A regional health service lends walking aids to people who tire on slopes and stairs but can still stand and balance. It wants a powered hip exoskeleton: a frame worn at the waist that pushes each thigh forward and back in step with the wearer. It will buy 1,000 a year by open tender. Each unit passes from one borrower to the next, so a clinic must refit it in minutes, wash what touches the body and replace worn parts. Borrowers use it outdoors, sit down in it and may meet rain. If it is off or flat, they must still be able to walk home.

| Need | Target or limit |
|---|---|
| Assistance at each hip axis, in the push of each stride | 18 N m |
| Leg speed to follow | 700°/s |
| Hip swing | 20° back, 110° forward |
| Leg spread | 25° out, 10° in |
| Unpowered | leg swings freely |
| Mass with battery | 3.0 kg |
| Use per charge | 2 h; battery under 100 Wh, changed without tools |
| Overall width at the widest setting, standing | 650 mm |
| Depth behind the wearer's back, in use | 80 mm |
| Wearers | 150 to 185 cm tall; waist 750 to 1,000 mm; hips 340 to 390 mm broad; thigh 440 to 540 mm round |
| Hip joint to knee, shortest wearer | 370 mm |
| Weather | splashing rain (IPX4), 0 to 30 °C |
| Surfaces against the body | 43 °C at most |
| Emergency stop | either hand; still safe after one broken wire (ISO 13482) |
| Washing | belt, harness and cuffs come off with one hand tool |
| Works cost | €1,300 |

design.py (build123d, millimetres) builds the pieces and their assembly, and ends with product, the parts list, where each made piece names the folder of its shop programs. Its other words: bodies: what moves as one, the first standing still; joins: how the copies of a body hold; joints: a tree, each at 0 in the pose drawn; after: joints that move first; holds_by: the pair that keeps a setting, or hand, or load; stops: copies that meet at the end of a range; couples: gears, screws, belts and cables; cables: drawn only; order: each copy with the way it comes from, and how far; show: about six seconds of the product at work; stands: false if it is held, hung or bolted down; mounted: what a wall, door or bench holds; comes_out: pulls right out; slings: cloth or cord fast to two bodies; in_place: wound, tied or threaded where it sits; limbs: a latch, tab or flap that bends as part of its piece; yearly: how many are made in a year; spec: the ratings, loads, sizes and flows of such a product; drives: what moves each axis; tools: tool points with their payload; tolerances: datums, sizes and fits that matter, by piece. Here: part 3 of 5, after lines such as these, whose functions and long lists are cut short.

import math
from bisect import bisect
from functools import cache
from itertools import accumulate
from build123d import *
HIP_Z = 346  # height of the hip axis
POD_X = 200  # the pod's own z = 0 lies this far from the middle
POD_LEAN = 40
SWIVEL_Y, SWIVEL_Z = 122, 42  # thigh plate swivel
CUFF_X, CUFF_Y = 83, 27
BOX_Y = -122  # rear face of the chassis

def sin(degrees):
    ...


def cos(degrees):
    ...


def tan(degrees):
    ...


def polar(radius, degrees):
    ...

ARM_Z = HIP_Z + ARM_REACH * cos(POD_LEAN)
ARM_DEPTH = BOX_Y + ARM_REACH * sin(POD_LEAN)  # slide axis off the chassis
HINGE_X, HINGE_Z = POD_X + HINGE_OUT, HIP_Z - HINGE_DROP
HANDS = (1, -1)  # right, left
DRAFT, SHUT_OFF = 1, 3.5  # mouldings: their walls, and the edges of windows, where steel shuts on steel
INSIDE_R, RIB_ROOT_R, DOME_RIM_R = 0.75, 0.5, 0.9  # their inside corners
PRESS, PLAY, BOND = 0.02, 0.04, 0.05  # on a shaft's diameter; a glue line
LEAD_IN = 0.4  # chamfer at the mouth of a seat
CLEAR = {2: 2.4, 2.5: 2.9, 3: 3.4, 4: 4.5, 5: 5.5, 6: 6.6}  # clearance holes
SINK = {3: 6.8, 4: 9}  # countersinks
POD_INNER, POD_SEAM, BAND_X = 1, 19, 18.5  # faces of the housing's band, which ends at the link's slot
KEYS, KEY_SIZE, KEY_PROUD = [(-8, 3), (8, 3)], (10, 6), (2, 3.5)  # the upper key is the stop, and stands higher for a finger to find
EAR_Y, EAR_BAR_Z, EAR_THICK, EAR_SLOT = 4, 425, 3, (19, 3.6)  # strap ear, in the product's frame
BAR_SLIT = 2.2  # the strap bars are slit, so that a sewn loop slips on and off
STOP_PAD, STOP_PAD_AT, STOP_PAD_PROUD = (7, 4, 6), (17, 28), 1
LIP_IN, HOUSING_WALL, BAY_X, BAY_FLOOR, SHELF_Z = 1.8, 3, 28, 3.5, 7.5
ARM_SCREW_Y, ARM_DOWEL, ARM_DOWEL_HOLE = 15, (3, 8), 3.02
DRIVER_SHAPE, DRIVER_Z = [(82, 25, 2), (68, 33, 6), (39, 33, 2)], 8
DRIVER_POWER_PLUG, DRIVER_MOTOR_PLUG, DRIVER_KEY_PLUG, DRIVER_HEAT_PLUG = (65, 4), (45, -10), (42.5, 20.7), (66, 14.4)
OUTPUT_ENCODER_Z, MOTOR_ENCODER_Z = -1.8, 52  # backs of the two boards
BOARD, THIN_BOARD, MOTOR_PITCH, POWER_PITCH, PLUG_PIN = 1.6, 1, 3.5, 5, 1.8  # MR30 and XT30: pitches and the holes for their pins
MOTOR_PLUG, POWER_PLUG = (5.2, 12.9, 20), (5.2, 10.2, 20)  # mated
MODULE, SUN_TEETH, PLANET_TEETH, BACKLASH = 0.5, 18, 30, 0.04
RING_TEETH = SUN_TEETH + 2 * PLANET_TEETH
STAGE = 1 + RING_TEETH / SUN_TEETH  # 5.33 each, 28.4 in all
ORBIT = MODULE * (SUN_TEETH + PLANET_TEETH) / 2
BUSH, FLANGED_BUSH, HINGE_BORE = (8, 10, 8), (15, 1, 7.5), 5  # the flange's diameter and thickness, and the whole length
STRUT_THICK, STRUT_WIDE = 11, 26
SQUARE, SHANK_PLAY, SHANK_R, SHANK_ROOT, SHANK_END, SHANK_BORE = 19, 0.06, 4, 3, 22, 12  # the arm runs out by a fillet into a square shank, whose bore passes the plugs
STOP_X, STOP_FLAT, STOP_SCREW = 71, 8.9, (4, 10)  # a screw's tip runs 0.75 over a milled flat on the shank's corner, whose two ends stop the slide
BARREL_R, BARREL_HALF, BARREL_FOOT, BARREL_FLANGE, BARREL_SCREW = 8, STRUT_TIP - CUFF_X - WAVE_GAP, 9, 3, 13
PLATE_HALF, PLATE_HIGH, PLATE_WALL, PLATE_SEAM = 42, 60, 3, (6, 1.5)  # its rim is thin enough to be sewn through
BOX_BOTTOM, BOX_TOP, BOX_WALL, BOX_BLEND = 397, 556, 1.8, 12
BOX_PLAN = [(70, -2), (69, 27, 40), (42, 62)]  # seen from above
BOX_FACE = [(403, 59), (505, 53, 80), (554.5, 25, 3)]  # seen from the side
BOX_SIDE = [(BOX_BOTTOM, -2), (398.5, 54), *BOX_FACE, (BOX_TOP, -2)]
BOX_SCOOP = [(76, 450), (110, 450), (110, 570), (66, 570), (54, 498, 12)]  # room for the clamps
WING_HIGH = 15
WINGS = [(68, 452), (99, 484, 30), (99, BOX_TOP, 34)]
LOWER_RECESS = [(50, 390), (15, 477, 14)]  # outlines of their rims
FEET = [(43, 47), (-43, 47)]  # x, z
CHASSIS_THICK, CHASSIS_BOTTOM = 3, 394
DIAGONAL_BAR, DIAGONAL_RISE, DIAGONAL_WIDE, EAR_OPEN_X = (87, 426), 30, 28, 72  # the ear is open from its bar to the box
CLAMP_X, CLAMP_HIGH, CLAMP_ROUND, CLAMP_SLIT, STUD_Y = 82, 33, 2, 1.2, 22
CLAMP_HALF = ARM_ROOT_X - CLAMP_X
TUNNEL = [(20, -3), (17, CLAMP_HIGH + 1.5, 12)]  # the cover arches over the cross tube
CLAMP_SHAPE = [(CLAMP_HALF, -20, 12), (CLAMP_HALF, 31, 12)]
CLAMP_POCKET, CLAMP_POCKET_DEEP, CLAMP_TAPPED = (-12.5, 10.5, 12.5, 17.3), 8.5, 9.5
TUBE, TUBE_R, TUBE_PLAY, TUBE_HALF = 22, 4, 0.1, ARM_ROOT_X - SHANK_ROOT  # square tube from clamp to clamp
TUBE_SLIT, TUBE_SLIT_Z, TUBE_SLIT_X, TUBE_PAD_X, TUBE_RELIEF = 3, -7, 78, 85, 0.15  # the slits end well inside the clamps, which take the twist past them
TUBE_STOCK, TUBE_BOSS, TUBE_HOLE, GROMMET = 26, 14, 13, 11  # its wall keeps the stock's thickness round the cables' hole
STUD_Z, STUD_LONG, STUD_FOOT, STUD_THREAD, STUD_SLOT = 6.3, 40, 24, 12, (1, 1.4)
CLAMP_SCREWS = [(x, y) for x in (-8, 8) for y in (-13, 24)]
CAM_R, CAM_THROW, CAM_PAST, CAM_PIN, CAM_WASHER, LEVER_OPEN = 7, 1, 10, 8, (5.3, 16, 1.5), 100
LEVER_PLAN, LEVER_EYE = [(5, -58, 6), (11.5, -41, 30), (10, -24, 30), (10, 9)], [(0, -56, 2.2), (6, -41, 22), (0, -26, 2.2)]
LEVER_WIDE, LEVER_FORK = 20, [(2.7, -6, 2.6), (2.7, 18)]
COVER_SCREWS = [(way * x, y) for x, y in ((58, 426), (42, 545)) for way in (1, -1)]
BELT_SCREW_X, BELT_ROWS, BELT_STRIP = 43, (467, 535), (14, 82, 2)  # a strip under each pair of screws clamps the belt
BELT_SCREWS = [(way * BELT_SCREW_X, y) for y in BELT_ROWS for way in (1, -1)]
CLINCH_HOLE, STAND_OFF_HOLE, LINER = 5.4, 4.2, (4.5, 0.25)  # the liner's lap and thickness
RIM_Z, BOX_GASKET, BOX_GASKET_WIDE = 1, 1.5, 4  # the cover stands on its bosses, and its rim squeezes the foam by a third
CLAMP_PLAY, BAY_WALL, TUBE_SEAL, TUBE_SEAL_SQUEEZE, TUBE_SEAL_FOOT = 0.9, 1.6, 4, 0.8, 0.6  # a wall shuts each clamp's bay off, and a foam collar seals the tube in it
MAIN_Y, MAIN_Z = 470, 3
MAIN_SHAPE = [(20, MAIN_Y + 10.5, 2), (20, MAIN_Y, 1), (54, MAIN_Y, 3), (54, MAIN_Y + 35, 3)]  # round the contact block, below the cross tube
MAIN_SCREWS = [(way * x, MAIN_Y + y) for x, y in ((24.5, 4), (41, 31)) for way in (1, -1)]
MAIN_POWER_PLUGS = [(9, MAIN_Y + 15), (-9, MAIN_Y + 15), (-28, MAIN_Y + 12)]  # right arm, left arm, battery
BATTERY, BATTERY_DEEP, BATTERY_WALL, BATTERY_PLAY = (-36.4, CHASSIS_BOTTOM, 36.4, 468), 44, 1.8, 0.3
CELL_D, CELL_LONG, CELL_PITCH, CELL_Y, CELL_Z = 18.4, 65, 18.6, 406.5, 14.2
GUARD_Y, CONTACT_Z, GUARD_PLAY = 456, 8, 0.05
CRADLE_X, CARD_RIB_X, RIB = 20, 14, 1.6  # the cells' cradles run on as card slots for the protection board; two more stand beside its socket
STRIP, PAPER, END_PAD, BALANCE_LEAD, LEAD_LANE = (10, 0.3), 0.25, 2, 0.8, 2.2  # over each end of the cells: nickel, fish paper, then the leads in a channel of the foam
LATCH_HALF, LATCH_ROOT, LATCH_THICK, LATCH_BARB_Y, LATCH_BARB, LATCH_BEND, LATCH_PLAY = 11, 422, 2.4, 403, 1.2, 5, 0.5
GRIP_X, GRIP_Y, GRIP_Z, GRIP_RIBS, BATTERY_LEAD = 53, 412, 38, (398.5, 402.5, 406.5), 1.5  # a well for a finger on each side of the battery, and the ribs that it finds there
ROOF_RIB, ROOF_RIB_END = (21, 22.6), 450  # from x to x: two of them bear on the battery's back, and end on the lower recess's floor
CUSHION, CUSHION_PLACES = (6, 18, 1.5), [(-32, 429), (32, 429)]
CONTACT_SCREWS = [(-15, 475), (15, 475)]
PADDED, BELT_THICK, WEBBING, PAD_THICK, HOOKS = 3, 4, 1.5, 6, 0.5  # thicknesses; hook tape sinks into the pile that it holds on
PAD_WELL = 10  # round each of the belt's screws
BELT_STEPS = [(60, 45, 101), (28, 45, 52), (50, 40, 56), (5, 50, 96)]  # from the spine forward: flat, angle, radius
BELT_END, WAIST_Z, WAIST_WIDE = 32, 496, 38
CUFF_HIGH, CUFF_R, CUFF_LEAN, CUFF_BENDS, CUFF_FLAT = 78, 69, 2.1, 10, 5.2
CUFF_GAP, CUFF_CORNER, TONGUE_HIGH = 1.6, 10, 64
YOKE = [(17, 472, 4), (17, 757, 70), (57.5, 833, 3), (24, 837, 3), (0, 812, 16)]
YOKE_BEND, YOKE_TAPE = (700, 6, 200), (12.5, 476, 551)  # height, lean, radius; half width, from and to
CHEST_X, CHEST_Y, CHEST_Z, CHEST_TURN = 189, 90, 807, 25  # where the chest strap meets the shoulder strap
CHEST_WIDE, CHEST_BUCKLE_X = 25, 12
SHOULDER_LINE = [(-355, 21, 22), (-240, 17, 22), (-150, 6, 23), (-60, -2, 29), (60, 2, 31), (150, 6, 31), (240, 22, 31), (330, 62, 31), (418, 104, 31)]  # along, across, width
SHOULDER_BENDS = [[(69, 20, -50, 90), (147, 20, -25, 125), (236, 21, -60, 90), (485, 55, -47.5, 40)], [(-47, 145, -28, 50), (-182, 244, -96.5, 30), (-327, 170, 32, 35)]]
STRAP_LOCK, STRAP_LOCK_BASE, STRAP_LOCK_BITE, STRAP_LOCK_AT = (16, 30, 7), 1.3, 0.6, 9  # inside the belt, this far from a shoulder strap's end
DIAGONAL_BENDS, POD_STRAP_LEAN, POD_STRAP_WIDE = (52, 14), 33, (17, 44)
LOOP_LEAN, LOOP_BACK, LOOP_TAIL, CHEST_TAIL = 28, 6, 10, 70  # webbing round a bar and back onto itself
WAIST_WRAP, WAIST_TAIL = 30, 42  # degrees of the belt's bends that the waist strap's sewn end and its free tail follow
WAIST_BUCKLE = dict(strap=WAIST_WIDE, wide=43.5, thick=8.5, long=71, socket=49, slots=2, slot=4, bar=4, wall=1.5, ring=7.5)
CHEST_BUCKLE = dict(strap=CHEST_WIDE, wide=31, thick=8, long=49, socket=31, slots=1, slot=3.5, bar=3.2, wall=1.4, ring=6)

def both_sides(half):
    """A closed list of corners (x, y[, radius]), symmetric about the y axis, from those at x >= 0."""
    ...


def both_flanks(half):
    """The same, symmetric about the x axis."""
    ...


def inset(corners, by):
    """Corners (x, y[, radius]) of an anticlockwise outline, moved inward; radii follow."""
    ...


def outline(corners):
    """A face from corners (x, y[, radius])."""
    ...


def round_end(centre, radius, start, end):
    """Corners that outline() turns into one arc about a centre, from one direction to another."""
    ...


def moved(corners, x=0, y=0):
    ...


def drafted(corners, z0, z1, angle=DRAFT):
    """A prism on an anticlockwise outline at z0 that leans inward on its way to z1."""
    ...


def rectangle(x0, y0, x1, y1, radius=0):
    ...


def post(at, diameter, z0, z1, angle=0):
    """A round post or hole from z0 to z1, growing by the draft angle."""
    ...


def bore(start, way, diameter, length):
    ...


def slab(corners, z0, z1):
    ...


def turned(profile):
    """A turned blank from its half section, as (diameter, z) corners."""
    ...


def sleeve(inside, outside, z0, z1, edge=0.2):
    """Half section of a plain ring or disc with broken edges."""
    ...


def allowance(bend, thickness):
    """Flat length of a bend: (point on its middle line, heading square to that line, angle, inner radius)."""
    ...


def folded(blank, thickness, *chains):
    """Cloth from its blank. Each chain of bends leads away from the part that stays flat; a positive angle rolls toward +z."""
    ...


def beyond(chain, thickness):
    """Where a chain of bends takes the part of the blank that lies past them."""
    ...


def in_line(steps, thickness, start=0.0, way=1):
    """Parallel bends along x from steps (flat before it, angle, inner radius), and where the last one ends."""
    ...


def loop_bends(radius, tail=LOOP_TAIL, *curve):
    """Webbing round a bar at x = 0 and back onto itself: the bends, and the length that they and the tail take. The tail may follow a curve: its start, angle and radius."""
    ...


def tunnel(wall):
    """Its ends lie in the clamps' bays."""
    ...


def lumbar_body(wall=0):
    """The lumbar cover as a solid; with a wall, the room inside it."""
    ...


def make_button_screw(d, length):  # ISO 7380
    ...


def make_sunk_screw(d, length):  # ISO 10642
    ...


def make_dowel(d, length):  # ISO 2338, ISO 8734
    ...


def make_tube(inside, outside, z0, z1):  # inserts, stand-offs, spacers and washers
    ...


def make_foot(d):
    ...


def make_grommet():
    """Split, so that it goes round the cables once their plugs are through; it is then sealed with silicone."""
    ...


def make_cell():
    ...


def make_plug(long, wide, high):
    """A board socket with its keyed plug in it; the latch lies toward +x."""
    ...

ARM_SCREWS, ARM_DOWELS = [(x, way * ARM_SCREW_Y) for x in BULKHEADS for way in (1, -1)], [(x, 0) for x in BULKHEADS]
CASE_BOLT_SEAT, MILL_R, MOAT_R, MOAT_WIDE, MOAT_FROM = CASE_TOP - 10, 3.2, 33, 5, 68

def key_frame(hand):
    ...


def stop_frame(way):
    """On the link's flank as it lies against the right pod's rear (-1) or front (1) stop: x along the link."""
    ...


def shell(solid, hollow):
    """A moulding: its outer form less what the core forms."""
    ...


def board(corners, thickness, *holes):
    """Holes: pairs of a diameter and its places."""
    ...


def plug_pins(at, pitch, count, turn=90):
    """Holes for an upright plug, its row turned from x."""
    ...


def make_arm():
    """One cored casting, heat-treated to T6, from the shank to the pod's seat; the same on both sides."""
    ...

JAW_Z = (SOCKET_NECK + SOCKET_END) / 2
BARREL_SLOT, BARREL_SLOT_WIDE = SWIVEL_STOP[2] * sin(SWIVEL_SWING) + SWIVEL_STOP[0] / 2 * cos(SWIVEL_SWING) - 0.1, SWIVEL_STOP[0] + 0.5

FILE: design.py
BARREL_PLAN = both_sides([(BARREL_R, -BARREL_HALF), (BARREL_R, -11, 3.2), (BARREL_SCREW + 6, -5, 5), (BARREL_SCREW + 6, 5, 5), (BARREL_R, 11, 3.2), (BARREL_R, BARREL_HALF)])


def make_swivel_barrel():
    """Its foot lies on the thigh plate; a dowel in the pin runs in the slot beneath."""
    with BuildPart() as barrel:
        with BuildSketch():
            add(outline([(-BARREL_R, -BARREL_FOOT), (BARREL_R, -BARREL_FOOT), *round_end((0, 0), BARREL_R, 0, 180)]))
        extrude(amount=BARREL_HALF, both=True)
        with BuildSketch(Plane.XZ.offset(BARREL_FOOT)):
            add(outline(BARREL_PLAN))
            with Locations((BARREL_SCREW, 0), (-BARREL_SCREW, 0)):
                Circle(CLEAR[4] / 2, mode=Mode.SUBTRACT)
        extrude(amount=-BARREL_FLANGE)
        Hole(BUSH[1] / 2, BARREL_HALF)
        with BuildSketch(Plane.XZ):
            SlotOverall(2 * BARREL_SLOT, BARREL_SLOT_WIDE)
        extrude(amount=BARREL_FOOT, mode=Mode.SUBTRACT)
    return barrel.part


# the thigh plate's frame: origin on the cuff's axis, y up, z forward
CUFF_OUT = CUFF_R + PADDED + CUFF_FLAT / 2 / tan(180 / CUFF_BENDS)  # from its axis to its flats
PLATE_R, PLATE_TOP = CUFF_OUT + 0.3, SWIVEL_Y - BARREL_FOOT - CUFF_Y
PLATE_SHAPE, PLATE_INSERTS = rectangle(-PLATE_HALF, -PLATE_HIGH / 2, PLATE_HALF, PLATE_HIGH / 2, 16), [(0, BARREL_SCREW), (0, -BARREL_SCREW)]


def thigh(out):
    """The cone of the cuff, grown outward."""
    grow = PLATE_HIGH * tan(CUFF_LEAN)
    return Solid.make_cone(PLATE_R + out - grow, PLATE_R + out + grow, 2 * PLATE_HIGH, Plane((0, -PLATE_HIGH, 0), x_dir=(0, 0, -1), z_dir=(0, 1, 0)))


def thigh_plate_form():
    with BuildPart() as form:
        add(drafted(PLATE_SHAPE, 60, PLATE_TOP, DRAFT / 2))
        add(thigh(PLATE_SEAM[1]), mode=Mode.INTERSECT)
        add(drafted(inset(PLATE_SHAPE, PLATE_SEAM[0]), 60, PLATE_TOP, 3 * DRAFT) & thigh(PLATE_WALL))
        add(drafted(rectangle(-7.3, -20, 7.3, 20, 7), PLATE_R - 1, PLATE_TOP, 6))
    return form.part


def thigh_plate_hollow():
    with BuildPart() as hollow:
        add(thigh(0))
        add(drafted(rectangle(-4.8, -8, 4.8, 8, 2), PLATE_R - 1, PLATE_TOP - PLATE_WALL, 6))
        add([post(at, 5, PLATE_R - 2, PLATE_TOP + 1) for at in PLATE_INSERTS])
    return hollow.part


def make_thigh_plate():
    return shell(thigh_plate_form(), thigh_plate_hollow())


# ================================================================ lumbar box
DIAGONAL_FRAME = Pos(*DIAGONAL_BAR) * Rot(Z=DIAGONAL_RISE)  # on the right strap bar: x along the strap
CLAMP_PLACES = [(hand * CLAMP_X, ARM_Z) for hand in HANDS]
STOP_SCREWS = [(hand * STOP_X, ARM_Z) for hand in HANDS]
CHASSIS_SUNK = {3: COVER_SCREWS, 4: [*((x + u, y + v) for x, y in CLAMP_PLACES for u, v in CLAMP_SCREWS), *STOP_SCREWS]}

LATCH_WINDOW = rectangle(-LATCH_HALF - 1, LATCH_BARB_Y - LATCH_PLAY, LATCH_HALF + 1, LATCH_BARB_Y + 9, 0.6)
LOWER_WINDOW, UPPER_WINDOW = rectangle(-27, 418, 27, 453, 8), rectangle(-33, 486, 33, 547, 8)  # the sacrum pad shuts one, the liner the other
SIDE_WINDOW, CLAMP_WINDOW = rectangle(38, 418, 49, 453, 4), moved(rectangle(-4.5, -6.5, 11, 17.5, 4), *CLAMP_PLACES[0])  # they lighten it, under the sacrum pad and under each clamp


def make_chassis():
    """It takes the clamps' torque to the belt; their twist against each other goes through the cross tube."""
    on_bar = lambda x, y, *r: (*tuple((DIAGONAL_FRAME * Pos(x, y)).position)[:2], *r)
    half = DIAGONAL_WIDE / 2 + 1
    low, high = on_bar(-1.6, -half, 1.2), on_bar(-1.6, half, 1.2)
    slots = [outline([low, high, (EAR_OPEN_X, high[1] - 1, 1.5), (EAR_OPEN_X, low[1], 1.5)]), DIAGONAL_FRAME * outline(rectangle(-3, -BAR_SLIT / 2, 3, BAR_SLIT / 2)), outline(SIDE_WINDOW), outline(CLAMP_WINDOW)]
    with BuildPart() as chassis:
        with BuildSketch():
            add(outline(both_sides([(on_bar(1.6, -half - 4)[0], CHASSIS_BOTTOM, 11), on_bar(1.6, -half - 4, 3), on_bar(1.6, half + 4, 4), (BOX_PLAN[0][0], on_bar(1.6, half + 4)[1], 2), (BOX_PLAN[0][0], 454, 4), *WINGS[1:]])))
            add([*slots, *(slot.mirror(Plane.YZ) for slot in slots), *map(outline, [LOWER_WINDOW, UPPER_WINDOW, LATCH_WINDOW])], mode=Mode.SUBTRACT)
            for places, size in ((BELT_SCREWS, CLINCH_HOLE), (MAIN_SCREWS, STAND_OFF_HOLE), (CONTACT_SCREWS, 3)):
                with Locations(*places):
                    Circle(size / 2, mode=Mode.SUBTRACT)
        extrude(amount=-CHASSIS_THICK)
        for size, places in CHASSIS_SUNK.items():
            with Locations(*(Plane((*at, -CHASSIS_THICK), z_dir=(0, 0, -1)) for at in places)):
                CounterSinkHole(CLEAR[size] / 2, SINK[size] / 2, CHASSIS_THICK, 90)
    return chassis.part


LINER_SHAPE = inset(UPPER_WINDOW, -LINER[0])
SACRUM_SHAPE = both_sides([(LATCH_HALF + 2, CHASSIS_BOTTOM + 4, 2), (LATCH_HALF + 2, CHASSIS_BOTTOM - 1, 2), (52, CHASSIS_BOTTOM - 1, 8), (52, 457.5, 4)])


def make_chassis_liner():
    return board(LINER_SHAPE, LINER[1])


def make_sacrum_pad():
    """Closed-cell foam on the chassis below the belt; it is notched for the battery's latch."""
    return board(SACRUM_SHAPE, PAD_THICK)


def make_belt_strip():
    wide, long, thick = BELT_STRIP
    return board(rectangle(-wide / 2, -long / 2, wide / 2, long / 2, wide / 2 - 1), thick, (CLEAR[4], [(0, y - sum(BELT_ROWS) / 2) for y in BELT_ROWS]))


CLAMP_BAY, GUIDE_RIB = (CLAMP_X - CLAMP_HALF - CLAMP_PLAY, ARM_Z + CLAMP_SHAPE[0][1] - CLAMP_PLAY, 115, ARM_Z + CLAMP_SHAPE[1][1] + CLAMP_PLAY), 2.2


def clamp_bay(radius):
    return drafted(rectangle(*CLAMP_BAY, radius), -0.5, CLAMP_HIGH + 4, 0.6 * DRAFT)


def lumbar_hollow():
    right, roof = BATTERY[2] + BATTERY_PLAY, BATTERY_DEEP + BOND
    rail, rib, end = right - 0.55, GUIDE_RIB, BATTERY[3] - 6
    pair = lambda solid: [solid, solid.mirror(Plane.YZ)]
    bay_wall = drafted(inset(rectangle(*CLAMP_BAY, 2), -BAY_WALL), -1, CLAMP_HIGH + 3, -0.6 * DRAFT) - clamp_bay(2) - tunnel(BOX_WALL)
    guide = [(GRIP_X, BOX_BOTTOM - 2), (GRIP_X + rib, BOX_BOTTOM - 2), (GRIP_X + rib, GRIP_Y + rib, 2), (rail + rib + 2, GRIP_Y + rib, 2), (rail + rib, GRIP_Y + rib + 2, 2), (rail + rib, end), (rail, end),
             (rail, GRIP_Y + 3, 2), (rail + 3, GRIP_Y, 2), (GRIP_X, GRIP_Y, 1)]
    lean, top = tan(SHUT_OFF), roof + BATTERY_PLAY
    mouth = both_sides([(GRIP_X + 0.5, -0.5), (GRIP_X + 0.5 - GRIP_Z * lean, GRIP_Z, 6), (right + (top - GRIP_Z) * lean, GRIP_Z, 2), (right, top)])
    under_roof, along, low_end, high_end = BOX_FACE[1][1], end - 20, BOX_BOTTOM + 2, BOX_TOP - 12
    corners = [  # a point beside each inside corner, and its radius
        (0, LOWER_RECESS[1][1] + 1, under_roof, INSIDE_R),  # round the lower recess
        *((x, along, under_roof, INSIDE_R) for x in (*ROOF_RIB, rail + rib)), (rail, along, under_roof, RIB_ROOT_R),  # along the roof
        *((x, low_end, GRIP_Z / 2, INSIDE_R) for x in (GRIP_X, GRIP_X + rib)), *((x, low_end, roof + 4, INSIDE_R) for x in ROOF_RIB),  # up the bottom wall
        (rail + 6, BOX_BOTTOM + 10, under_roof + 3, INSIDE_R), (BOX_SCOOP[-1][0] + 4, high_end - 5, CLAMP_HIGH - 2, INSIDE_R),  # in the finger's well, and the wall beside the clamp
        *((x, BOX_FACE[0][0] - 1, BOX_FACE[0][1] - 4, INSIDE_R) for x in (10, 33)),  # the lower recess's end
        (0, BOX_FACE[2][0] - 2, BOX_FACE[2][1] - 4, INSIDE_R), (22, 536, 33.5, INSIDE_R)]  # round the upper one
    with BuildPart() as hollow:
        add(lumbar_body(BOX_WALL))
        add(pair(bay_wall), mode=Mode.SUBTRACT)
        add(slab(rectangle(-WINGS[-1][0] - 2, BOX_BOTTOM - 2, WINGS[-1][0] + 2, BOX_TOP + 2), -1, RIM_Z))  # room for the gasket
        add(pair(drafted(guide, 60, 0.4, DRAFT * 0.55)), mode=Mode.SUBTRACT)  # walls in a finger's well, and runs on as the battery's guide
        add(pair(drafted(rectangle(ROOF_RIB[0], BOX_BOTTOM - 2, ROOF_RIB[1], ROOF_RIB_END), 60, roof)), mode=Mode.SUBTRACT)
        for x, y, z, radius in corners:
            fillet([hollow.edges().sort_by_distance((hand * x, y, z))[0] for hand in HANDS], radius)
        for x, y in COVER_SCREWS:
            add(post((x, y), 7, 0, 60, DRAFT / 2), mode=Mode.SUBTRACT)
            fillet(hollow.edges(Select.NEW).filter_by_position(Axis.Z, WING_HIGH, 60), RIB_ROOT_R)
            add([post((x, y), 4, -0.5, 5.5), post((x, y), 3, 42, 0, DRAFT / 2) & lumbar_body(BOX_WALL + 0.2)])
        add(pair(clamp_bay(CLAMP_SHAPE[0][2] + CLAMP_PLAY)))
        add(Solid.extrude(Plane.XZ.offset(-BOX_BOTTOM - 5) * outline(mouth), (0, -10, 0)))  # the battery's mouth, and its lead-in
        add(Solid.extrude(Plane.YZ.offset(1 - right) * outline([(BOX_BOTTOM, roof - 1), (BOX_BOTTOM + 9, roof - 1), (BOX_BOTTOM, roof + 2 * BATTERY_LEAD)]), (2 * right - 2, 0, 0)))
    return hollow.part


def make_lumbar_cover():
    return shell(lumbar_body(), lumbar_hollow())


def box_gasket_shape():
    """One strip under the cover's rim and the walls of both bays. It is open below, where the battery goes in and the box drains."""
    (bay, low, _, high), side, start, wide = CLAMP_BAY, BOX_PLAN[0][0], GRIP_X + GUIDE_RIB + 0.4, BOX_GASKET_WIDE
    outer = [(start, BOX_BOTTOM), (side, BOX_BOTTOM, 14), (side, 454, 4), (96.8, 481.8, 28), (98.4, low), (bay, low, 2), (bay, high, 2), (91.4, high), (81.2, BOX_TOP, 33)]
    inner = [(start, BOX_BOTTOM + wide), (side - wide, BOX_BOTTOM + wide, 10), (side - wide, 456, 6), (95, low - wide, 2), (bay - wide, low - wide, 4), (bay - wide, BOX_TOP - wide, 4)]
    return both_sides(outer) + both_sides(inner)[::-1]


def make_box_gasket():
    return board(box_gasket_shape(), BOX_GASKET)


def tube_square(size, radius):
    """The cross tube's section, seen along it from under its axis."""
    return moved([(*polar(size / math.sqrt(2), 45 + POD_LEAN + 90 * k), radius) for k in range(4)], y=ARM_DEPTH)


TUBE_SEAL_SHAPE = [(y, max(z, TUBE_SEAL_FOOT), *r) for y, z, *r in inset(both_sides(TUNNEL), BOX_WALL - TUBE_SEAL_SQUEEZE)]
TUBE_SEAL_HOLE = tube_square(TUBE - 0.6, TUBE_R - 0.3)


def make_tube_seal():
    """Closed-cell foam, stretched over the cross tube; it stands on the gasket, and the cover's arch squeezes it."""
    with BuildPart() as seal:
        with BuildSketch():
            add(outline(TUBE_SEAL_SHAPE))
            add(outline(TUBE_SEAL_HOLE), mode=Mode.SUBTRACT)
        extrude(amount=TUBE_SEAL)
    return seal.part


TUBE_SIDE = both_sides([(TUBE_HALF, -TUBE / 2), (TUBE_HALF, TUBE / 2), (TUBE_BOSS + 6, TUBE / 2, 12), (TUBE_BOSS - 3, TUBE_STOCK / 2 - 0.2, 12)])
SQUARE_R = TUBE_R - (TUBE - SQUARE) / 2
TUBE_SLITS = [rectangle(min(x), TUBE_SLIT_Z - TUBE_SLIT / 2, max(x), TUBE_SLIT_Z + TUBE_SLIT / 2, TUBE_SLIT / 2 - 0.01) for x in ((hand * TUBE_SLIT_X, hand * (TUBE_HALF + 4)) for hand in HANDS)]
TUBE_STOPS = [((hand * STOP_X, -ARM_DEPTH * sin(POD_LEAN), -ARM_DEPTH * cos(POD_LEAN)), (0, sin(POD_LEAN), cos(POD_LEAN))) for hand in HANDS]


def make_cross_tube():
    """Both arms slide in it, and in each stride they twist it against each other. One wall ends in two tongues, which the clamps press onto the shanks."""
    with BuildPart() as tube:
        with BuildSketch(Plane.XZ):
            add(outline(TUBE_SIDE))
        extrude(amount=TUBE / 2, both=True)
        fillet([edge for face in tube.faces().filter_by(Plane.XZ) for edge in face.edges() if abs(edge.center().X) < TUBE_HALF - 1], TUBE_R)
        with BuildSketch(Plane.YZ):
            RectangleRounded(SQUARE, SQUARE, SQUARE_R)
        extrude(amount=TUBE_HALF, both=True, mode=Mode.SUBTRACT)
        with BuildSketch(Plane.XZ.offset(-TUBE / 2)):
            add([outline(slit) for slit in TUBE_SLITS])
        extrude(amount=TUBE / 2, mode=Mode.SUBTRACT)
        add(slab(rectangle(-TUBE_PAD_X, TUBE / 2 - TUBE_RELIEF, TUBE_PAD_X, TUBE), -TUBE, TUBE), mode=Mode.SUBTRACT)
        add([post((0, 0), TUBE_HOLE, 0, TUBE), *(bore(start, way, CLEAR[4], ARM_DEPTH) for start, way in TUBE_STOPS)], mode=Mode.SUBTRACT)
        chamfer(tube.faces().sort_by(Axis.Z)[-1].inner_wires()[0].edges(), LEAD_IN)
    return tube.part


# clamp and lever: origin under the slide's axis
STOP_PLACES, CLAMP_SQUARE = [(hand * (STOP_X - CLAMP_X), 0) for hand in HANDS], tube_square(TUBE + TUBE_PLAY, TUBE_R - 0.2)


def make_arm_clamp():
    """A slit boss round the tube's end: the square takes the hip's torque, the cam keeps the width."""
    with BuildPart() as clamp:
        with BuildSketch():
            add(outline(both_sides(CLAMP_SHAPE)))
        extrude(amount=CLAMP_HIGH)
        fillet(clamp.faces().sort_by(Axis.Z)[-1].edges(), CLAMP_ROUND)
        with BuildSketch(Plane.YZ):
            add(outline(CLAMP_SQUARE))
            add(outline(rectangle(0, ARM_DEPTH - CLAMP_SLIT / 2, 40, ARM_DEPTH + CLAMP_SLIT / 2)))
        extrude(amount=CLAMP_HALF, both=True, mode=Mode.SUBTRACT)
        with BuildSketch():
            add(outline(rectangle(*CLAMP_POCKET, MILL_R)))
        extrude(amount=CLAMP_POCKET_DEEP, mode=Mode.SUBTRACT)
        add([post((0, STUD_Y), 6, 0, ARM_DEPTH), post((0, STUD_Y), CLEAR[6], ARM_DEPTH, CLAMP_HIGH), *(post(at, 4, 0, CLAMP_TAPPED) for at in (*CLAMP_SCREWS, *STOP_PLACES))], mode=Mode.SUBTRACT)
    return clamp.part


CAM_CENTRE = polar(CAM_THROW, CAM_PAST - 90)
CAM_LIFT = CAM_R - CAM_CENTRE[1]  # pivot over the washer
CAM_Z = CLAMP_HIGH + CAM_WASHER[2] + CAM_LIFT


def lever_side():
    """Seen along its pin: the cam, a nose that ends its opening, and the handle, which lies on the clamp."""
    nose, heel = polar((CAM_LIFT - 2) / cos(135 - LEVER_OPEN), 45), CLAMP_HIGH - CAM_Z
    span = Vector(nose) - Vector(CAM_CENTRE)
    crest = math.degrees(math.atan2(span.Y, span.X) - math.acos((CAM_R - 2) / span.length))
    throat = Vector(CAM_CENTRE) + Vector(polar(CAM_R, 215)) + Vector(polar(5, 125))
    return [(-59, heel - 1.5), (-47, heel, 20), (-31, heel, 12), (-16, throat.Y, 8), (throat.X, throat.Y, 4.2), *round_end(CAM_CENTRE, CAM_R, 215, 360 + crest), *round_end(nose, 2, crest, 90),
            (-13, nose[1] + 2, 24), (-35, -3.5, 30), (-59, heel + 2.5)]


def make_cam_lever():
    with BuildPart() as lever:
        with BuildSketch(Plane.YZ):
            add(outline(lever_side()))
            Circle(CAM_PIN / 2, mode=Mode.SUBTRACT)
        extrude(amount=LEVER_WIDE, both=True)
        with BuildSketch():
            add(outline(both_sides(LEVER_PLAN)))
            add(outline(both_sides(LEVER_EYE)), mode=Mode.SUBTRACT)
            add(outline(both_sides(LEVER_FORK)), mode=Mode.SUBTRACT)
        extrude(amount=20, both=True, mode=Mode.INTERSECT)
    return lever.part


CAM_PIN_SECTION = sleeve(0, CAM_PIN - PLAY, -LEVER_WIDE / 2, LEVER_WIDE / 2, 0.4)
CAM_WASHER_SECTION = [*sleeve(0, CAM_WASHER[1], 0, CAM_WASHER[2])[2:4], (CAM_WASHER[0], CAM_WASHER[2]), (CAM_WASHER[0], 0), (CAM_WASHER[1], 0)]


def make_cam_pin():
    with BuildPart() as pin:
        add(turned(CAM_PIN_SECTION))
        add(bore((-CAM_PIN, 0, 0), (1, 0, 0), 5, 2 * CAM_PIN), mode=Mode.SUBTRACT)
    return pin.part


STUD_SECTION = [(0, 0), (4.6, 0), (6, 0.7), (6, STUD_FOOT - 0.5), (5, STUD_FOOT), (5, STUD_LONG - 0.55), (3.9, STUD_LONG), (0, STUD_LONG)]


def make_cam_stud():
    """M6 in the clamp and M5 in the cam pin: a screwdriver through the lever's fork sets the grip by 0.2 a turn."""
    with BuildPart() as stud:
        add(turned(STUD_SECTION))
        with Locations((0, 0, STUD_LONG)):
            Box(6, STUD_SLOT[0], 2 * STUD_SLOT[1], mode=Mode.SUBTRACT)
    return stud.part


def make_cam_washer():
    return turned(CAM_WASHER_SECTION)


def make_main_board():
    return board(both_sides(MAIN_SHAPE), BOARD, (3.2, MAIN_SCREWS), (PLUG_PIN, [pin for at in MAIN_POWER_PLUGS for pin in plug_pins(at, POWER_PITCH, 2, 0)]))


# battery: six cells in two layers; the lid lies on the chassis and carries the latch
LID_Z = 0.7 * CUSHION[2]
LID_TOP = LID_Z + BATTERY_WALL
BATTERY_OUTLINE = rectangle(*BATTERY, 3)
CELL_PLACES = [(CELL_Y + row * CELL_PITCH, CELL_Z + layer * CELL_PITCH) for row, layer in ((2, 0), (1, 0), (0, 0), (0, 1), (1, 1), (2, 1))]  # in the order of the circuit
CUSHION_SHAPE = rectangle(-CUSHION[0] / 2, -CUSHION[1] / 2, CUSHION[0] / 2, CUSHION[1] / 2, 1.5)
SOCKET_SIZE = (24, BATTERY[3] - GUARD_Y - BOARD, 8)
GUARD_Z = (LID_TOP + 1.5, BATTERY_DEEP - BATTERY_WALL)
CELL_END, CHANNEL_Z = CELL_LONG / 2 + STRIP[1], CELL_Z + CELL_PITCH / 2  # no strip but the lead's own lies between the two layers
BALANCE_TAPS = [(CELL_Y + CELL_PITCH, CHANNEL_Z - 7.5), (CELL_Y + 2, CHANNEL_Z), (CELL_Y + CELL_PITCH, CHANNEL_Z + 7.5)]  # where leads are soldered to the strips
PAPER_SHAPE, PAPER_HOLE = rectangle(CELL_Y - CELL_D / 2, CELL_Z - CELL_D / 2, GUARD_Y - 2.5, CELL_Z + CELL_PITCH + CELL_D / 2, 3), 5


def cradles(x, start, z0, z1, slot_floor):
    """Two ribs from z0 toward z1, with a seat for each cell and a card slot for the protection board."""
    ribs = [drafted(rectangle(at - RIB / 2, start, at + RIB / 2, GUARD_Y + BOARD + 5), z0, z1) for at in (-x, x)]
    slot = drafted(rectangle(-CELL_LONG / 2, GUARD_Y - GUARD_PLAY, CELL_LONG / 2, GUARD_Y + BOARD + GUARD_PLAY), slot_floor, z1, -DRAFT / 2)
    return [piece for rib in ribs for piece in (rib - slot - [bore((-40, y, z), (1, 0, 0), CELL_PITCH + 0.02, 80) for y, z in CELL_PLACES]).solids()]


def battery_tray_form():
    with BuildPart() as form:
        add(drafted(BATTERY_OUTLINE, LID_TOP, BATTERY_DEEP, 0.6 * DRAFT))
        fillet(form.faces().sort_by(Axis.Z)[-1].edges(), 2)
        add([drafted(rectangle(-BATTERY[2] - 1.2, y - 1.1, BATTERY[2] + 1.2, y + 1.1, 0.9), LID_TOP, GRIP_Z - 3, 0.6 * DRAFT) for y in GRIP_RIBS])
    return form.part


def battery_tray_hollow():
    with BuildPart() as hollow:
        add(drafted(inset(BATTERY_OUTLINE, BATTERY_WALL), LID_TOP - 1, BATTERY_DEEP - BATTERY_WALL, 0.6 * DRAFT))
        fillet(hollow.faces().sort_by(Axis.Z)[-1].edges(), INSIDE_R)
        add(cradles(CRADLE_X, BATTERY[1] + 1, BATTERY_DEEP, BATTERY_DEEP - 7, GUARD_Z[1]), mode=Mode.SUBTRACT)
        add(drafted(rectangle(-SOCKET_SIZE[0] / 2 - 0.1, BATTERY[3] - 4, SOCKET_SIZE[0] / 2 + 0.1, BATTERY[3] + 2), CONTACT_Z + SOCKET_SIZE[2] / 2, LID_TOP - 1, -SHUT_OFF))  # for the socket
        add(drafted(rectangle(-LATCH_HALF - 0.7, BATTERY[1] - 2, LATCH_HALF + 0.7, BATTERY[1] + 4), LID_Z + LATCH_THICK + 3, LID_TOP - 1, -SHUT_OFF))  # the latch bends into this
    return hollow.part


def make_battery_tray():
    return shell(battery_tray_form(), battery_tray_hollow())


def make_battery_lid():
    slot, tip = LATCH_HALF + 1.4, BATTERY[1] - 4
    plate = [*BATTERY_OUTLINE[1:], BATTERY_OUTLINE[0], (-slot, BATTERY[1]), (-slot, LATCH_ROOT), (-LATCH_HALF, LATCH_ROOT), (-LATCH_HALF, tip, 3), (LATCH_HALF, tip, 3), (LATCH_HALF, LATCH_ROOT), (slot, LATCH_ROOT), (slot, BATTERY[1])]
    with BuildPart() as lid:
        with BuildSketch(Plane.XY.offset(LID_Z)):
            add(outline(plate))
        extrude(amount=BATTERY_WALL)
        with BuildSketch(Plane.YZ):  # its nose is bevelled, to find the chassis
            add(outline([(BATTERY[3] - 2 * BATTERY_LEAD, LID_Z), (BATTERY[3], LID_Z), (BATTERY[3], LID_Z + BATTERY_LEAD - 0.2)]))
        extrude(amount=BATTERY[2], both=True, mode=Mode.SUBTRACT)
        add(slab(rectangle(-LATCH_HALF, tip, LATCH_HALF, LATCH_ROOT + 8, 3), LID_TOP, LID_Z + LATCH_THICK))  # the latch is thicker than the lid
        with BuildSketch(Plane.XY.offset(LID_TOP)):  # a tongue that finds the tray for welding
            add(outline(inset(BATTERY_OUTLINE, BATTERY_WALL + 0.1)))
            add(outline(inset(BATTERY_OUTLINE, BATTERY_WALL + 1.2)), mode=Mode.SUBTRACT)
            add(outline(rectangle(-slot - 4, tip, slot + 4, BATTERY[3])), mode=Mode.SUBTRACT)
        extrude(amount=1.5)
        add([rib & slab(inset(BATTERY_OUTLINE, BATTERY_WALL + 0.6), LID_TOP, 20) for rib in cradles(CRADLE_X, BATTERY[1] + 1, LID_TOP, LID_TOP + 6, GUARD_Z[0])])
        add(cradles(CARD_RIB_X, CELL_PLACES[0][0], LID_TOP, CONTACT_Z + SOCKET_SIZE[2] / 2, GUARD_Z[0]))  # they take the plug's push and pull
        add(drafted(rectangle(-SOCKET_SIZE[0] / 2 - 0.4, BATTERY[3] - BATTERY_WALL, SOCKET_SIZE[0] / 2 + 0.4, BATTERY[3]), LID_TOP, CONTACT_Z - SOCKET_SIZE[2] / 2 - BOND))  # shuts the tray's notch under the socket
        with BuildSketch(Plane.YZ):  # the barb, with its lead-in toward the top
            add(outline([(LATCH_BARB_Y, LID_Z), (LATCH_BARB_Y, -LATCH_BARB), (LATCH_BARB_Y + 1.5, -LATCH_BARB), (LATCH_BARB_Y + 6, LID_Z)]))
        extrude(amount=LATCH_HALF - 1, both=True)
    return lid.part


def make_battery_pad():
    """Foam, squeezed by 30 %: it presses the battery against the cover's ribs, so that it neither rattles nor drops when unlatched."""
    return board(CUSHION_SHAPE, CUSHION[2])


def make_cell_paper():
    """Self-adhesive fish paper over the strips and the cells' ends; each balance lead comes through a hole and lies outside it."""
    return board(PAPER_SHAPE, PAPER, (PAPER_HOLE, BALANCE_TAPS))


def cell_pad_shape():
    """A fork, whose slot is the balance leads' channel and is widened at their taps."""
    (tap, low), (first, _), _ = BALANCE_TAPS
    start, end, half, way, reach = CELL_Y - 7.5, GUARD_Y - 4, CELL_PITCH - 1, 4, CHANNEL_Z - low + 3
    return moved(both_flanks([(start, half, 2), (end, half, 2), (end, way, 1), (tap + way, way, 1), (tap + way, reach, 2), (tap - way, reach, 2), (tap - way, way, 1), (first - way, way, 2)]), y=CHANNEL_Z)


def make_cell_pad():
    """Foam, squeezed by 30 % between the cells' ends and the tray: it holds the block endwise."""
    return board(cell_pad_shape(), END_PAD)


def make_bus_strip():
    with BuildPart() as link:
        Box(STRIP[1], CELL_PITCH + 6, STRIP[0], align=(Align.MIN, Align.CENTER, Align.CENTER))
    return link.part


def make_guard_board():
    """Bought protection board with its five-way blade socket."""
    with BuildPart() as guard:
        add(slab(rectangle(-CELL_LONG / 2, GUARD_Y, CELL_LONG / 2, GUARD_Y + BOARD), *GUARD_Z))
        add(slab(rectangle(-24, GUARD_Y + BOARD, 24, GUARD_Y + BOARD + 2.5), 18, 36))
        with Locations((0, GUARD_Y + BOARD, CONTACT_Z)):
            Box(*SOCKET_SIZE, align=(Align.CENTER, Align.MIN, Align.CENTER))
        with Locations((0, BATTERY[3], CONTACT_Z)), GridLocations(4, 0, 5, 1):
            Box(1, 14, 4.6, mode=Mode.SUBTRACT)
    return guard.part


def make_contact_block():
    """Bought five-way blade plug; the battery slides up against it."""
    with BuildPart() as block:
        add(slab(rectangle(-19, BATTERY[3] + 3, 19, BATTERY[3] + 11, 2), 0, 3))
        add(slab(rectangle(-11.5, BATTERY[3], 11.5, BATTERY[3] + 11), 0, CONTACT_Z + 4))
        with Locations((0, BATTERY[3], CONTACT_Z)), GridLocations(4, 0, 5, 1):
            Box(0.8, 12, 4)
        with Locations(*CONTACT_SCREWS):
            Hole(CLEAR[3] / 2, 3)
    return block.part


# ================================================================ cloth: each piece is a flat blank, its thickness, and chains of bends
def cloth(corners, thickness, *chains, holes=(), size=0):
    with BuildSketch() as blank:
        add(outline(corners))
        if holes:
            with Locations(*holes):
                Circle(size / 2, mode=Mode.SUBTRACT)
    with BuildPart() as part:
        add(folded(blank.face(), thickness, *chains) if chains else Solid.extrude(blank.face(), (0, 0, thickness)))
    return part.part


def round_the_thigh(count, radius, thickness):
    """Frames on the flats of a cuff, and its two chains of bends. The flats are wedges, which makes it conical."""
    step = 180 / CUFF_BENDS
    fan, angle = 2 * math.degrees(math.atan(sin(CUFF_LEAN) * tan(step))), 2 * math.degrees(math.asin(cos(CUFF_LEAN) * sin(step)))
    length = allowance((0, 0, angle, radius), thickness)
    frames, chain = [Location()], []
    for k in range(count):
        middle = frames[-1] * Pos(X=CUFF_FLAT / 2) * Rot(Z=-fan / 2) * Pos(X=length / 2)
        chain.append((tuple(middle.position)[:2], -fan * (k + 0.5), angle, radius))
        frames.append(middle * Pos(X=length / 2) * Rot(Z=-fan / 2) * Pos(X=CUFF_FLAT / 2))
    spot = lambda k, x, y, *r: (*tuple((frames[k] * Pos(x, y)).position)[:2], *r)
    return spot, chain, [((-x, y), 180 - heading, a, r) for (x, y), heading, a, r in chain]


def cuff_blank(hand):
    """Laid out from the front; each end is a flap of half the height, and the two pass each other at the back."""
    last, half, gap = CUFF_BENDS // 2 + 1, CUFF_HIGH / 2, CUFF_GAP / 2
    spot, *chains = round_the_thigh(last, CUFF_R, PADDED)

    def end(flap):  # the flap is the upper (1) or the lower (-1) half
        long = [spot(k, 0, flap * half) for k in range(last)] + [spot(last, -gap, flap * half, CUFF_CORNER), spot(last, -gap, flap * gap, CUFF_CORNER), spot(last - 1, 0, flap * gap)]
        short = [spot(last - 2, -gap, flap * gap, CUFF_CORNER + CUFF_GAP), spot(last - 2, -gap, -flap * half, CUFF_CORNER)] + [spot(k, 0, -flap * half) for k in range(last - 3, -1, -1)]
        return (long + short)[::flap]

    return end(hand) + [(-x, *rest) for x, *rest in end(-hand)[-2:0:-1]], PADDED, *chains


def tongue_blank():
    """Loop fabric behind the flaps: sewn to the end with the lower flap, it takes the hooks of the other. The cuff fits thighs of 420 to 570."""
    spot, *chains = round_the_thigh(2, CUFF_R - WEBBING - BOND, WEBBING)
    half = TONGUE_HIGH / 2
    return both_sides([(0, -half), spot(1, 0, -half), spot(2, 2, -half, 3), spot(2, 2, half, 3), spot(1, 0, half), (0, half)]), WEBBING, *chains


def hook_blank(hand):
    """Hook tape inside the cuff's upper flap and the end that this grows from, laid out from the back."""
    spot, right, left = round_the_thigh(2, CUFF_R - HOOKS, HOOKS)
    half, low = TONGUE_HIGH / 2 - 2, CUFF_GAP + 3
    flap = [spot(0, 0, low), spot(1, -1.6, low), spot(1, -1.6, half), spot(0, 0, half)]
    root = [(-x, y) for x, y in (spot(1, 0, half), spot(2, 0, half), spot(2, 0, -half), spot(1, 2, -half), spot(1, 2, low))]
    return [(hand * x, y) for x, y in flap + root][::hand], HOOKS, *((right[:1], left) if hand > 0 else (right, left[:1]))


def yoke_tape_blank():
    half, start, end = YOKE_TAPE
    return rectangle(-half, start, half, end, 3), HOOKS


def belt_blank():
    (right, length), (left, _) = (in_line(BELT_STEPS, BELT_THICK, way=way) for way in (1, -1))
    end = length + BELT_END
    return both_sides([(105, 458, 150), (205, 484, 120), (end, 475, 8), (end, 517, 8), (220, 531, 150), (145, 555, 200)]), BELT_THICK, right, left


def belt_corner(count):
    """Where the belt's outer face has got to after so many bends, seen from above."""
    at, heading = Vector(0, BOX_Y + CHASSIS_THICK), 0
    for flat, angle, radius in BELT_STEPS[:count]:
        at += Vector(polar(flat, heading)) + Vector(polar(2 * (radius + BELT_THICK) * sin(angle / 2), heading + angle / 2))
        heading += angle
    return at


BELT_SIDE, BELT_FRONT = belt_corner(2), belt_corner(4)


def pad_blank():
    """One on each side of the yoke, which slides up and down between them."""
    (x0, y0), (x1, y1) = (YOKE[0][0] + 2, 458), (58, 550)
    return [(x0, y0, 4), (x1, y0, 10), (x1, y1, 10), (x0, y1, 4)], PAD_THICK


def yoke_blank():
    height, lean, radius = YOKE_BEND
    return both_sides(YOKE), PADDED, [((0, height), 90, -lean, radius)]


def shoulder_bends(hand):
    return [[((x, 0), hand * heading, angle, radius) for x, heading, angle, radius in chain] for chain in SHOULDER_BENDS]


def shoulder_blank(hand):
    """Laid out from the chest: x up, over the shoulder to the yoke; the other way down round the ribs to the belt."""
    points = [Vector(x, y) for x, y, _ in SHOULDER_LINE]
    ways = [(b - a).normalized() for a, b in zip(points, points[1:])]
    edges = [[], []]
    for k, (point, (*_, wide)) in enumerate(zip(points, SHOULDER_LINE)):
        before, after = ways[max(k - 1, 0)], ways[min(k, len(ways) - 1)]
        across = Vector(-before.Y - after.Y, before.X + after.X) / (1 + before.dot(after)) * wide / 2
        turn = before.get_angle(after)
        radius = min(round(25 / tan(turn / 2), -1), 400) if turn > 1 else 0 if 0 < k < len(ways) else 4
        for edge, way in zip(edges, (-1, 1)):
            edge.append(((point + across * way).X, hand * (point + across * way).Y, radius))
    return (edges[0] + edges[1][::-1])[::hand], PADDED, *shoulder_bends(hand)


def webbing_blank(radius, length, near, far, *bends, tail=()):
    """A strap from its loop round a bar at x = 0, near wide there and far wide at its end."""
    loop, back = loop_bends(radius, *tail)
    return both_flanks([(length, far / 2), *([(30, near / 2)] if far != near else []), (-back, near / 2)]), WEBBING, loop, *([list(bends)] if bends else [])


def buckle_bars(bar, long, socket, **_):
    """The bars of socket and plug, from the joint between them."""
    return bar / 2 - socket, long - socket - bar / 2


WAIST_LOOP, CHEST_LOOP, EAR_LOOP = 2.9, 2.5, 2.3  # inner radii of the loops, which are pulled tight on their bars
WAIST_BAR_X = (WAIST_BUCKLE["long"] - WAIST_BUCKLE["bar"]) / 2
CHEST_OFF = PADDED / 2 + WEBBING / 2 + BOND  # the chest strap's middle, off that of the shoulder strap
CHEST_REACH = 27  # from the middle of the shoulder strap to the chest strap's bend
CHEST_KNEE = Vector(CHEST_X, CHEST_Y) + Vector(polar(CHEST_OFF, 90 - CHEST_TURN)) + Vector(polar(CHEST_REACH, 180 - CHEST_TURN))


def waist_blank():
    """It lies loose on the belt's end and is sewn on near the side. Pulled through the buckle or let out, the two set a waist of 700 to 1100."""
    (_, _, side), (flat, angle, front) = BELT_STEPS[2:]
    reach, over = BELT_FRONT.X - WAIST_BAR_X, BELT_THICK + BOND
    bends, length = in_line([(reach, -angle, front + over), (flat, -WAIST_WRAP, side + over)], WEBBING)
    return webbing_blank(WAIST_LOOP, length + 1, WAIST_WIDE, WAIST_WIDE, *bends, tail=(1, (reach, WAIST_TAIL, front + over + WEBBING + BOND)))

def chest_bar(hand):
    return CHEST_BUCKLE_X + hand * (CHEST_BUCKLE["long"] - CHEST_BUCKLE["bar"]) / 2


def chest_blank(hand, radius=30):
    short = (radius + WEBBING / 2) * tan(CHEST_TURN / 2)
    bends, length = in_line([(CHEST_KNEE.X - hand * chest_bar(hand) - short, -CHEST_TURN, radius)], WEBBING)
    return webbing_blank(CHEST_LOOP, length + CHEST_REACH - short + 13, CHEST_WIDE, CHEST_WIDE, *bends, tail=[CHEST_TAIL if hand > 0 else LOOP_TAIL])


def pod_strap_blank(radius=8):
    """From the pod's ear up to the side of the belt."""
    rise = (POD_X + POD_INNER + EAR_THICK / 2 - BELT_SIDE.X - BOND - WEBBING / 2 + (EAR_LOOP + WEBBING / 2) * cos(POD_STRAP_LEAN)) / sin(POD_STRAP_LEAN)
    bends, length = in_line([(rise - (radius + WEBBING / 2) * tan(POD_STRAP_LEAN / 2), -POD_STRAP_LEAN, radius)], WEBBING)
    return webbing_blank(EAR_LOOP, length + 30, *POD_STRAP_WIDE, *bends)


def diagonal_blank(hand, radius=10):
    """From the chassis's ear up and forward, round an upright bend, onto the belt's curve."""
    turn, wrap = DIAGONAL_BENDS
    curve = BELT_STEPS[1][2] + BELT_THICK + BOND
    start = Vector(DIAGONAL_BAR[0], BOX_Y + CHASSIS_THICK / 2 + EAR_LOOP + WEBBING / 2)
    lands = BELT_SIDE - Vector(curve - BOND, 0) + Vector(polar(curve + WEBBING / 2, turn - 90))
    slant, short = (lands.Y - start.Y) / sin(turn), (radius + WEBBING / 2) * tan(turn / 2)
    upright, length = in_line([(lands.X - slant * cos(turn) - start.X - short, -turn, radius), (slant - short, -wrap, curve)], WEBBING)
    loop, back = loop_bends(EAR_LOOP)
    end, skew, half = (length + 1) / cos(DIAGONAL_RISE), hand * DIAGONAL_WIDE / 2 * tan(DIAGONAL_RISE), DIAGONAL_WIDE / 2
    bends = [((x / cos(DIAGONAL_RISE), 0), -hand * DIAGONAL_RISE, angle, r) for (x, _), _, angle, r in upright]
    return [(-back, -half), (end - skew, -half), (end + skew, half), (-back, half)], WEBBING, loop, bends


def make_right_cuff():
    return cloth(*cuff_blank(1))


def make_left_cuff():
    return cloth(*cuff_blank(-1))


def make_cuff_tongue():
    return cloth(*tongue_blank())


def make_right_hook_tape():
    return cloth(*hook_blank(1))


def make_left_hook_tape():
    return cloth(*hook_blank(-1))


def make_yoke_tape():
    return cloth(*yoke_tape_blank())


def make_belt():
    return cloth(*belt_blank(), holes=BELT_SCREWS, size=CLEAR[4])


def make_lumbar_pad():
    return cloth(*pad_blank(), holes=BELT_SCREWS[::2], size=PAD_WELL)


def make_yoke():
    return cloth(*yoke_blank())


def make_right_shoulder_strap():
    return cloth(*shoulder_blank(1))


def make_left_shoulder_strap():
    return cloth(*shoulder_blank(-1))


def make_right_chest_strap():
    return cloth(*chest_blank(1))


def make_left_chest_strap():
    return cloth(*chest_blank(-1))


def make_waist_strap():
    return cloth(*waist_blank())


def make_pod_strap():
    return cloth(*pod_strap_blank())


def make_right_diagonal_strap():
    return cloth(*diagonal_blank(1))


def make_left_diagonal_strap():
    return cloth(*diagonal_blank(-1))


# ================================================================ places
BOX = Plane.XZ.offset(-BOX_Y).location
BELT = Pos(Y=BOX_Y + CHASSIS_THICK) * Rot(Z=180) * Rot(X=90)
CROSS = BOX * Pos(0, ARM_Z, ARM_DEPTH) * Rot(X=POD_LEAN)
FLIP = Rot(X=180)


def pod(hand, gearing=0):
    """A pod's frame; with a gearing, that of what turns so many times as far as the link."""
    return Plane((hand * POD_X, 0, HIP_Z), x_dir=(0, -sin(POD_LEAN), cos(POD_LEAN)), z_dir=(hand, 0, 0)).location * Rot(Z=gearing * (180 - hand * POD_LEAN))


def link(hand):
    return pod(hand, 1)


def web(hand):
    return pod(hand, STAGE)


def rotor(hand):
    return pod(hand, STAGE ** 2)


def planets(gearing, count, z):
    """Each planet on its pin, turned so that it meshes with sun and ring."""
    angles = [(hand, gearing * (180 - hand * POD_LEAN) + k * 360 / count) for hand in HANDS for k in range(count)]
    return [pod(hand) * Pos(*polar(ORBIT, a), z) * Rot(Z=180 / PLANET_TEETH + a * (1 - RING_TEETH / PLANET_TEETH)) for hand, a in angles]


def keys(hand):
    return pod(hand) * key_frame(hand)


def keypad(hand):
    """Turned end for end on the left, so that the stop is the upper key on both sides."""
    return keys(hand) * Pos(Y=KEYS[0][1]) * Rot(Z=90 - 90 * hand) * Pos(Y=-KEYS[0][1])


def stop_pads(hand):
    places = [stop_frame(way) * Pos(at, way * (STOP_PAD[1] / 2 - STOP_PAD_PROUD)) for way, at in zip((-1, 1), STOP_PAD_AT)]
    return [pod(hand) * Pos(place.position.X, hand * place.position.Y, POD_INNER) * Rot(Z=hand * place.orientation.Z) for place in places]


def arm(hand):
    return pod(hand) * Rot(X=90)


def hinge(hand):
    return Pos(hand * HINGE_X, 0, HINGE_Z) * Rot(Z=90 - 90 * hand)


def hinge_pin(hand):
    return Pos(hand * HINGE_X, 0, HINGE_Z) * Rot(X=90)


def swivel(hand):
    return Plane((hand * CUFF_X, SWIVEL_Y, SWIVEL_Z), x_dir=(0, 0, -hand), z_dir=(hand, 0, 0)).location


def plate(hand):
    return Plane((hand * CUFF_X, CUFF_Y, SWIVEL_Z), x_dir=(-1, 0, 0), z_dir=(0, 1, 0)).location


def cuff(hand, turn=0, inward=0):
    return Pos(hand * CUFF_X, CUFF_Y, SWIVEL_Z) * Rot(Y=hand * CUFF_LEAN) * Rot(Z=turn) * Pos(Y=CUFF_OUT) * Rot(X=90 - CUFF_LEAN) * Pos(Z=inward)


def clamp(hand):
    return BOX * Pos(hand * CLAMP_X, ARM_Z)


def shoulder(hand):
    return Plane((hand * CHEST_X, CHEST_Y, CHEST_Z), x_dir=(0, 0, 1), z_dir=(hand * sin(CHEST_TURN), cos(CHEST_TURN), 0)).location * Pos(Z=-PADDED / 2)


def strap_lock(hand):
    along, across, _ = SHOULDER_LINE[0]
    return shoulder(hand) * beyond(shoulder_bends(hand)[1], PADDED) * Pos(along + STRAP_LOCK_AT, hand * across, -STRAP_LOCK_BASE)


def cell_end(hand, start, thickness):
    """Of a sheet that lies on the cells' ends, so far from their middle."""
    return BOX * Plane.YZ.offset(hand * (start + thickness / 2) - thickness / 2).location


def looped(bar, along, toward, radius):
    """A strap that leaves a bar along one direction, its loop turning toward another."""
    return Plane(bar, x_dir=along, z_dir=toward).location * Pos(Z=-WEBBING - radius)


CHEST_BAR_Y, WAIST_BAR_Y = CHEST_KNEE.Y + WEBBING / 2 + CHEST_LOOP, BELT_FRONT.Y + BOND + WEBBING + WAIST_LOOP
CHEST_BUCKLE_PLACE = Pos(CHEST_BUCKLE_X - sum(buckle_bars(**CHEST_BUCKLE)) / 2, CHEST_BAR_Y, CHEST_Z) * Rot(X=90)
WAIST_BUCKLE_PLACE = Pos(-sum(buckle_bars(**WAIST_BUCKLE)) / 2, WAIST_BAR_Y, WAIST_Z) * Rot(X=90)
FOOT_TILT = math.degrees(math.atan2(BOX_SIDE[1][0] - BOX_BOTTOM, BOX_SIDE[1][1] - BOX_SIDE[0][1]))


def chest_strap(hand):
    return looped((chest_bar(hand), CHEST_BAR_Y, CHEST_Z), (hand, 0, 0), (0, 1, 0), CHEST_LOOP)


def waist_strap(hand):
    return looped((hand * WAIST_BAR_X, WAIST_BAR_Y, WAIST_Z), (hand, 0, 0), (0, 1, 0), WAIST_LOOP)


def pod_strap(hand):
    lean = POD_STRAP_LEAN
    return looped((hand * (POD_X + POD_INNER + EAR_THICK / 2), EAR_Y, EAR_BAR_Z), (-hand * sin(lean), 0, cos(lean)), (-hand * cos(lean), 0, -sin(lean)), EAR_LOOP)


def diagonal(hand):
    return looped((hand * DIAGONAL_BAR[0], BOX_Y + CHASSIS_THICK / 2, DIAGONAL_BAR[1]), (hand * cos(DIAGONAL_RISE), 0, sin(DIAGONAL_RISE)), (0, -1, 0), EAR_LOOP)


def at(points, z=0, turn=Location()):
    return [Pos(*point, z) * turn for point in points]


def twice(frame, *places):
    """The same places in the right and then the left frame."""
    return [frame(hand) * place for hand in HANDS for place in places or [Location()]]


def boxed(places):
    return [BOX * place for place in places]


ENCODER_PLACES = [Pos(Z=OUTPUT_ENCODER_Z), Pos(Z=MOTOR_ENCODER_Z) * FLIP]
JAW_PLACES = [Plane((STRUT_THICK / 2, 0, JAW_Z), x_dir=(0, way, 0), z_dir=(1, 0, 0)).location for way in (1, -1)]
CELL_TURNS = [Rot(Y=90 * (-1) ** k) for k in range(len(CELL_PLACES))]
LINK_ENDS = [(CELL_PLACES[0][0] + CELL_PITCH / 2, CELL_Z), *CELL_PLACES, (CELL_PLACES[0][0] + CELL_PITCH / 2, CELL_Z + CELL_PITCH)]
CELL_LINKS = [Pos((-1) ** (k + 1) * CELL_LONG / 2, (a[0] + b[0]) / 2, (a[1] + b[1]) / 2) * Rot(Z=180 * (k % 2 == 0)) * Rot(X=90 * (a[0] == b[0])) for k, (a, b) in enumerate(zip(LINK_ENDS, LINK_ENDS[1:]))]
DRIVER_TOP, MAIN_TOP = DRIVER_Z + BOARD, MAIN_Z + BOARD

if __name__ == "__main__":
    def each(piece, places):
        return [place * piece for place in places]

    assembly = Compound(children=[
        BOX * make_chassis(),  # Chassis-1
        BOX * make_lumbar_cover(),  # Lumbar cover-1
        *each(make_tube(3, 4, -4, 0), boxed(at(COVER_SCREWS, 0, FLIP))),  # Box insert
        *each(make_sunk_screw(3, 8), boxed(at(COVER_SCREWS, -CHASSIS_THICK, FLIP))),  # Box screw
        *each(make_foot(8), boxed([Pos(0, *BOX_SIDE[0]) * Rot(X=-90 - FOOT_TILT) * Pos(x, -z) for x, z in FEET])),  # Foot
        *each(make_arm_clamp(), twice(clamp)),  # Arm clamp
        CROSS * make_cross_tube(),  # Cross tube-1
        CROSS * make_grommet(),  # Grommet-1
        BOX * make_box_gasket(),  # Box gasket-1
        *each(make_tube_seal(), [clamp(hand) * Plane.YZ.offset(-hand * (CLAMP_HALF + TUBE_SEAL / 2) - TUBE_SEAL / 2).location for hand in HANDS]),  # Tube seal
        BOX * make_chassis_liner(),  # Chassis liner-1
        BOX * Pos(Z=-CHASSIS_THICK - PAD_THICK) * make_sacrum_pad(),  # Sacrum pad-1
        *each(make_sunk_screw(4, 10), twice(clamp, *at(CLAMP_SCREWS, -CHASSIS_THICK, FLIP))),  # Clamp screw
        *each(make_cam_washer(), twice(clamp, Pos(0, STUD_Y, CLAMP_HIGH))),  # Cam washer
        *each(make_cam_pin(), twice(clamp, Pos(0, STUD_Y, CAM_Z) * Rot(Y=90))),  # Cam pin
        *each(make_cam_stud(), twice(clamp, Pos(0, STUD_Y, STUD_Z))),  # Cam stud
        *each(make_cam_lever(), twice(clamp, Pos(0, STUD_Y, CAM_Z))),  # Cam lever
        *each(make_tube(3, STAND_OFF_HOLE, 0, MAIN_Z + CHASSIS_THICK), boxed(at(MAIN_SCREWS, -CHASSIS_THICK))),  # Stand-off
        BOX * Pos(Z=MAIN_Z) * make_main_board(),  # Main board-1
        *each(make_button_screw(3, 6), boxed([*at(MAIN_SCREWS, MAIN_TOP), *at(CONTACT_SCREWS, 3)])),  # Board screw
        *each(make_plug(*POWER_PLUG), [*twice(pod, Pos(*DRIVER_POWER_PLUG, DRIVER_TOP)), *boxed(at(MAIN_POWER_PLUGS, MAIN_TOP, Rot(Z=90)))]),  # Power plug
        BOX * make_contact_block(),  # Contact block-1
        *each(make_battery_pad(), boxed(at(CUSHION_PLACES))),  # Battery pad
        BOX * make_battery_tray(),  # Battery tray-1
        BOX * make_battery_lid(),  # Battery lid-1
        *each(make_cell(), boxed([Pos(0, *place) * turn * Pos(Z=-CELL_LONG / 2) for place, turn in zip(CELL_PLACES, CELL_TURNS)])),  # Cell
        *each(make_bus_strip(), boxed(CELL_LINKS)),  # Bus strip
        *each(make_cell_paper(), [cell_end(hand, CELL_END, PAPER) for hand in HANDS]),  # Cell paper
        *each(make_cell_pad(), [cell_end(hand, CELL_END + PAPER, END_PAD) for hand in HANDS]),  # Cell pad
        BOX * make_guard_board(),  # Protection board-1
        *each(make_arm(), twice(arm)),  # Arm
        *each(make_sunk_screw(*STOP_SCREW), boxed(at(STOP_SCREWS, -CHASSIS_THICK, FLIP))),  # Stop screw
        *each(make_dowel(*ARM_DOWEL), twice(pod, *at(ARM_DOWELS, BAY_FLOOR - ARM_DOWEL[1]))),  # Arm dowel
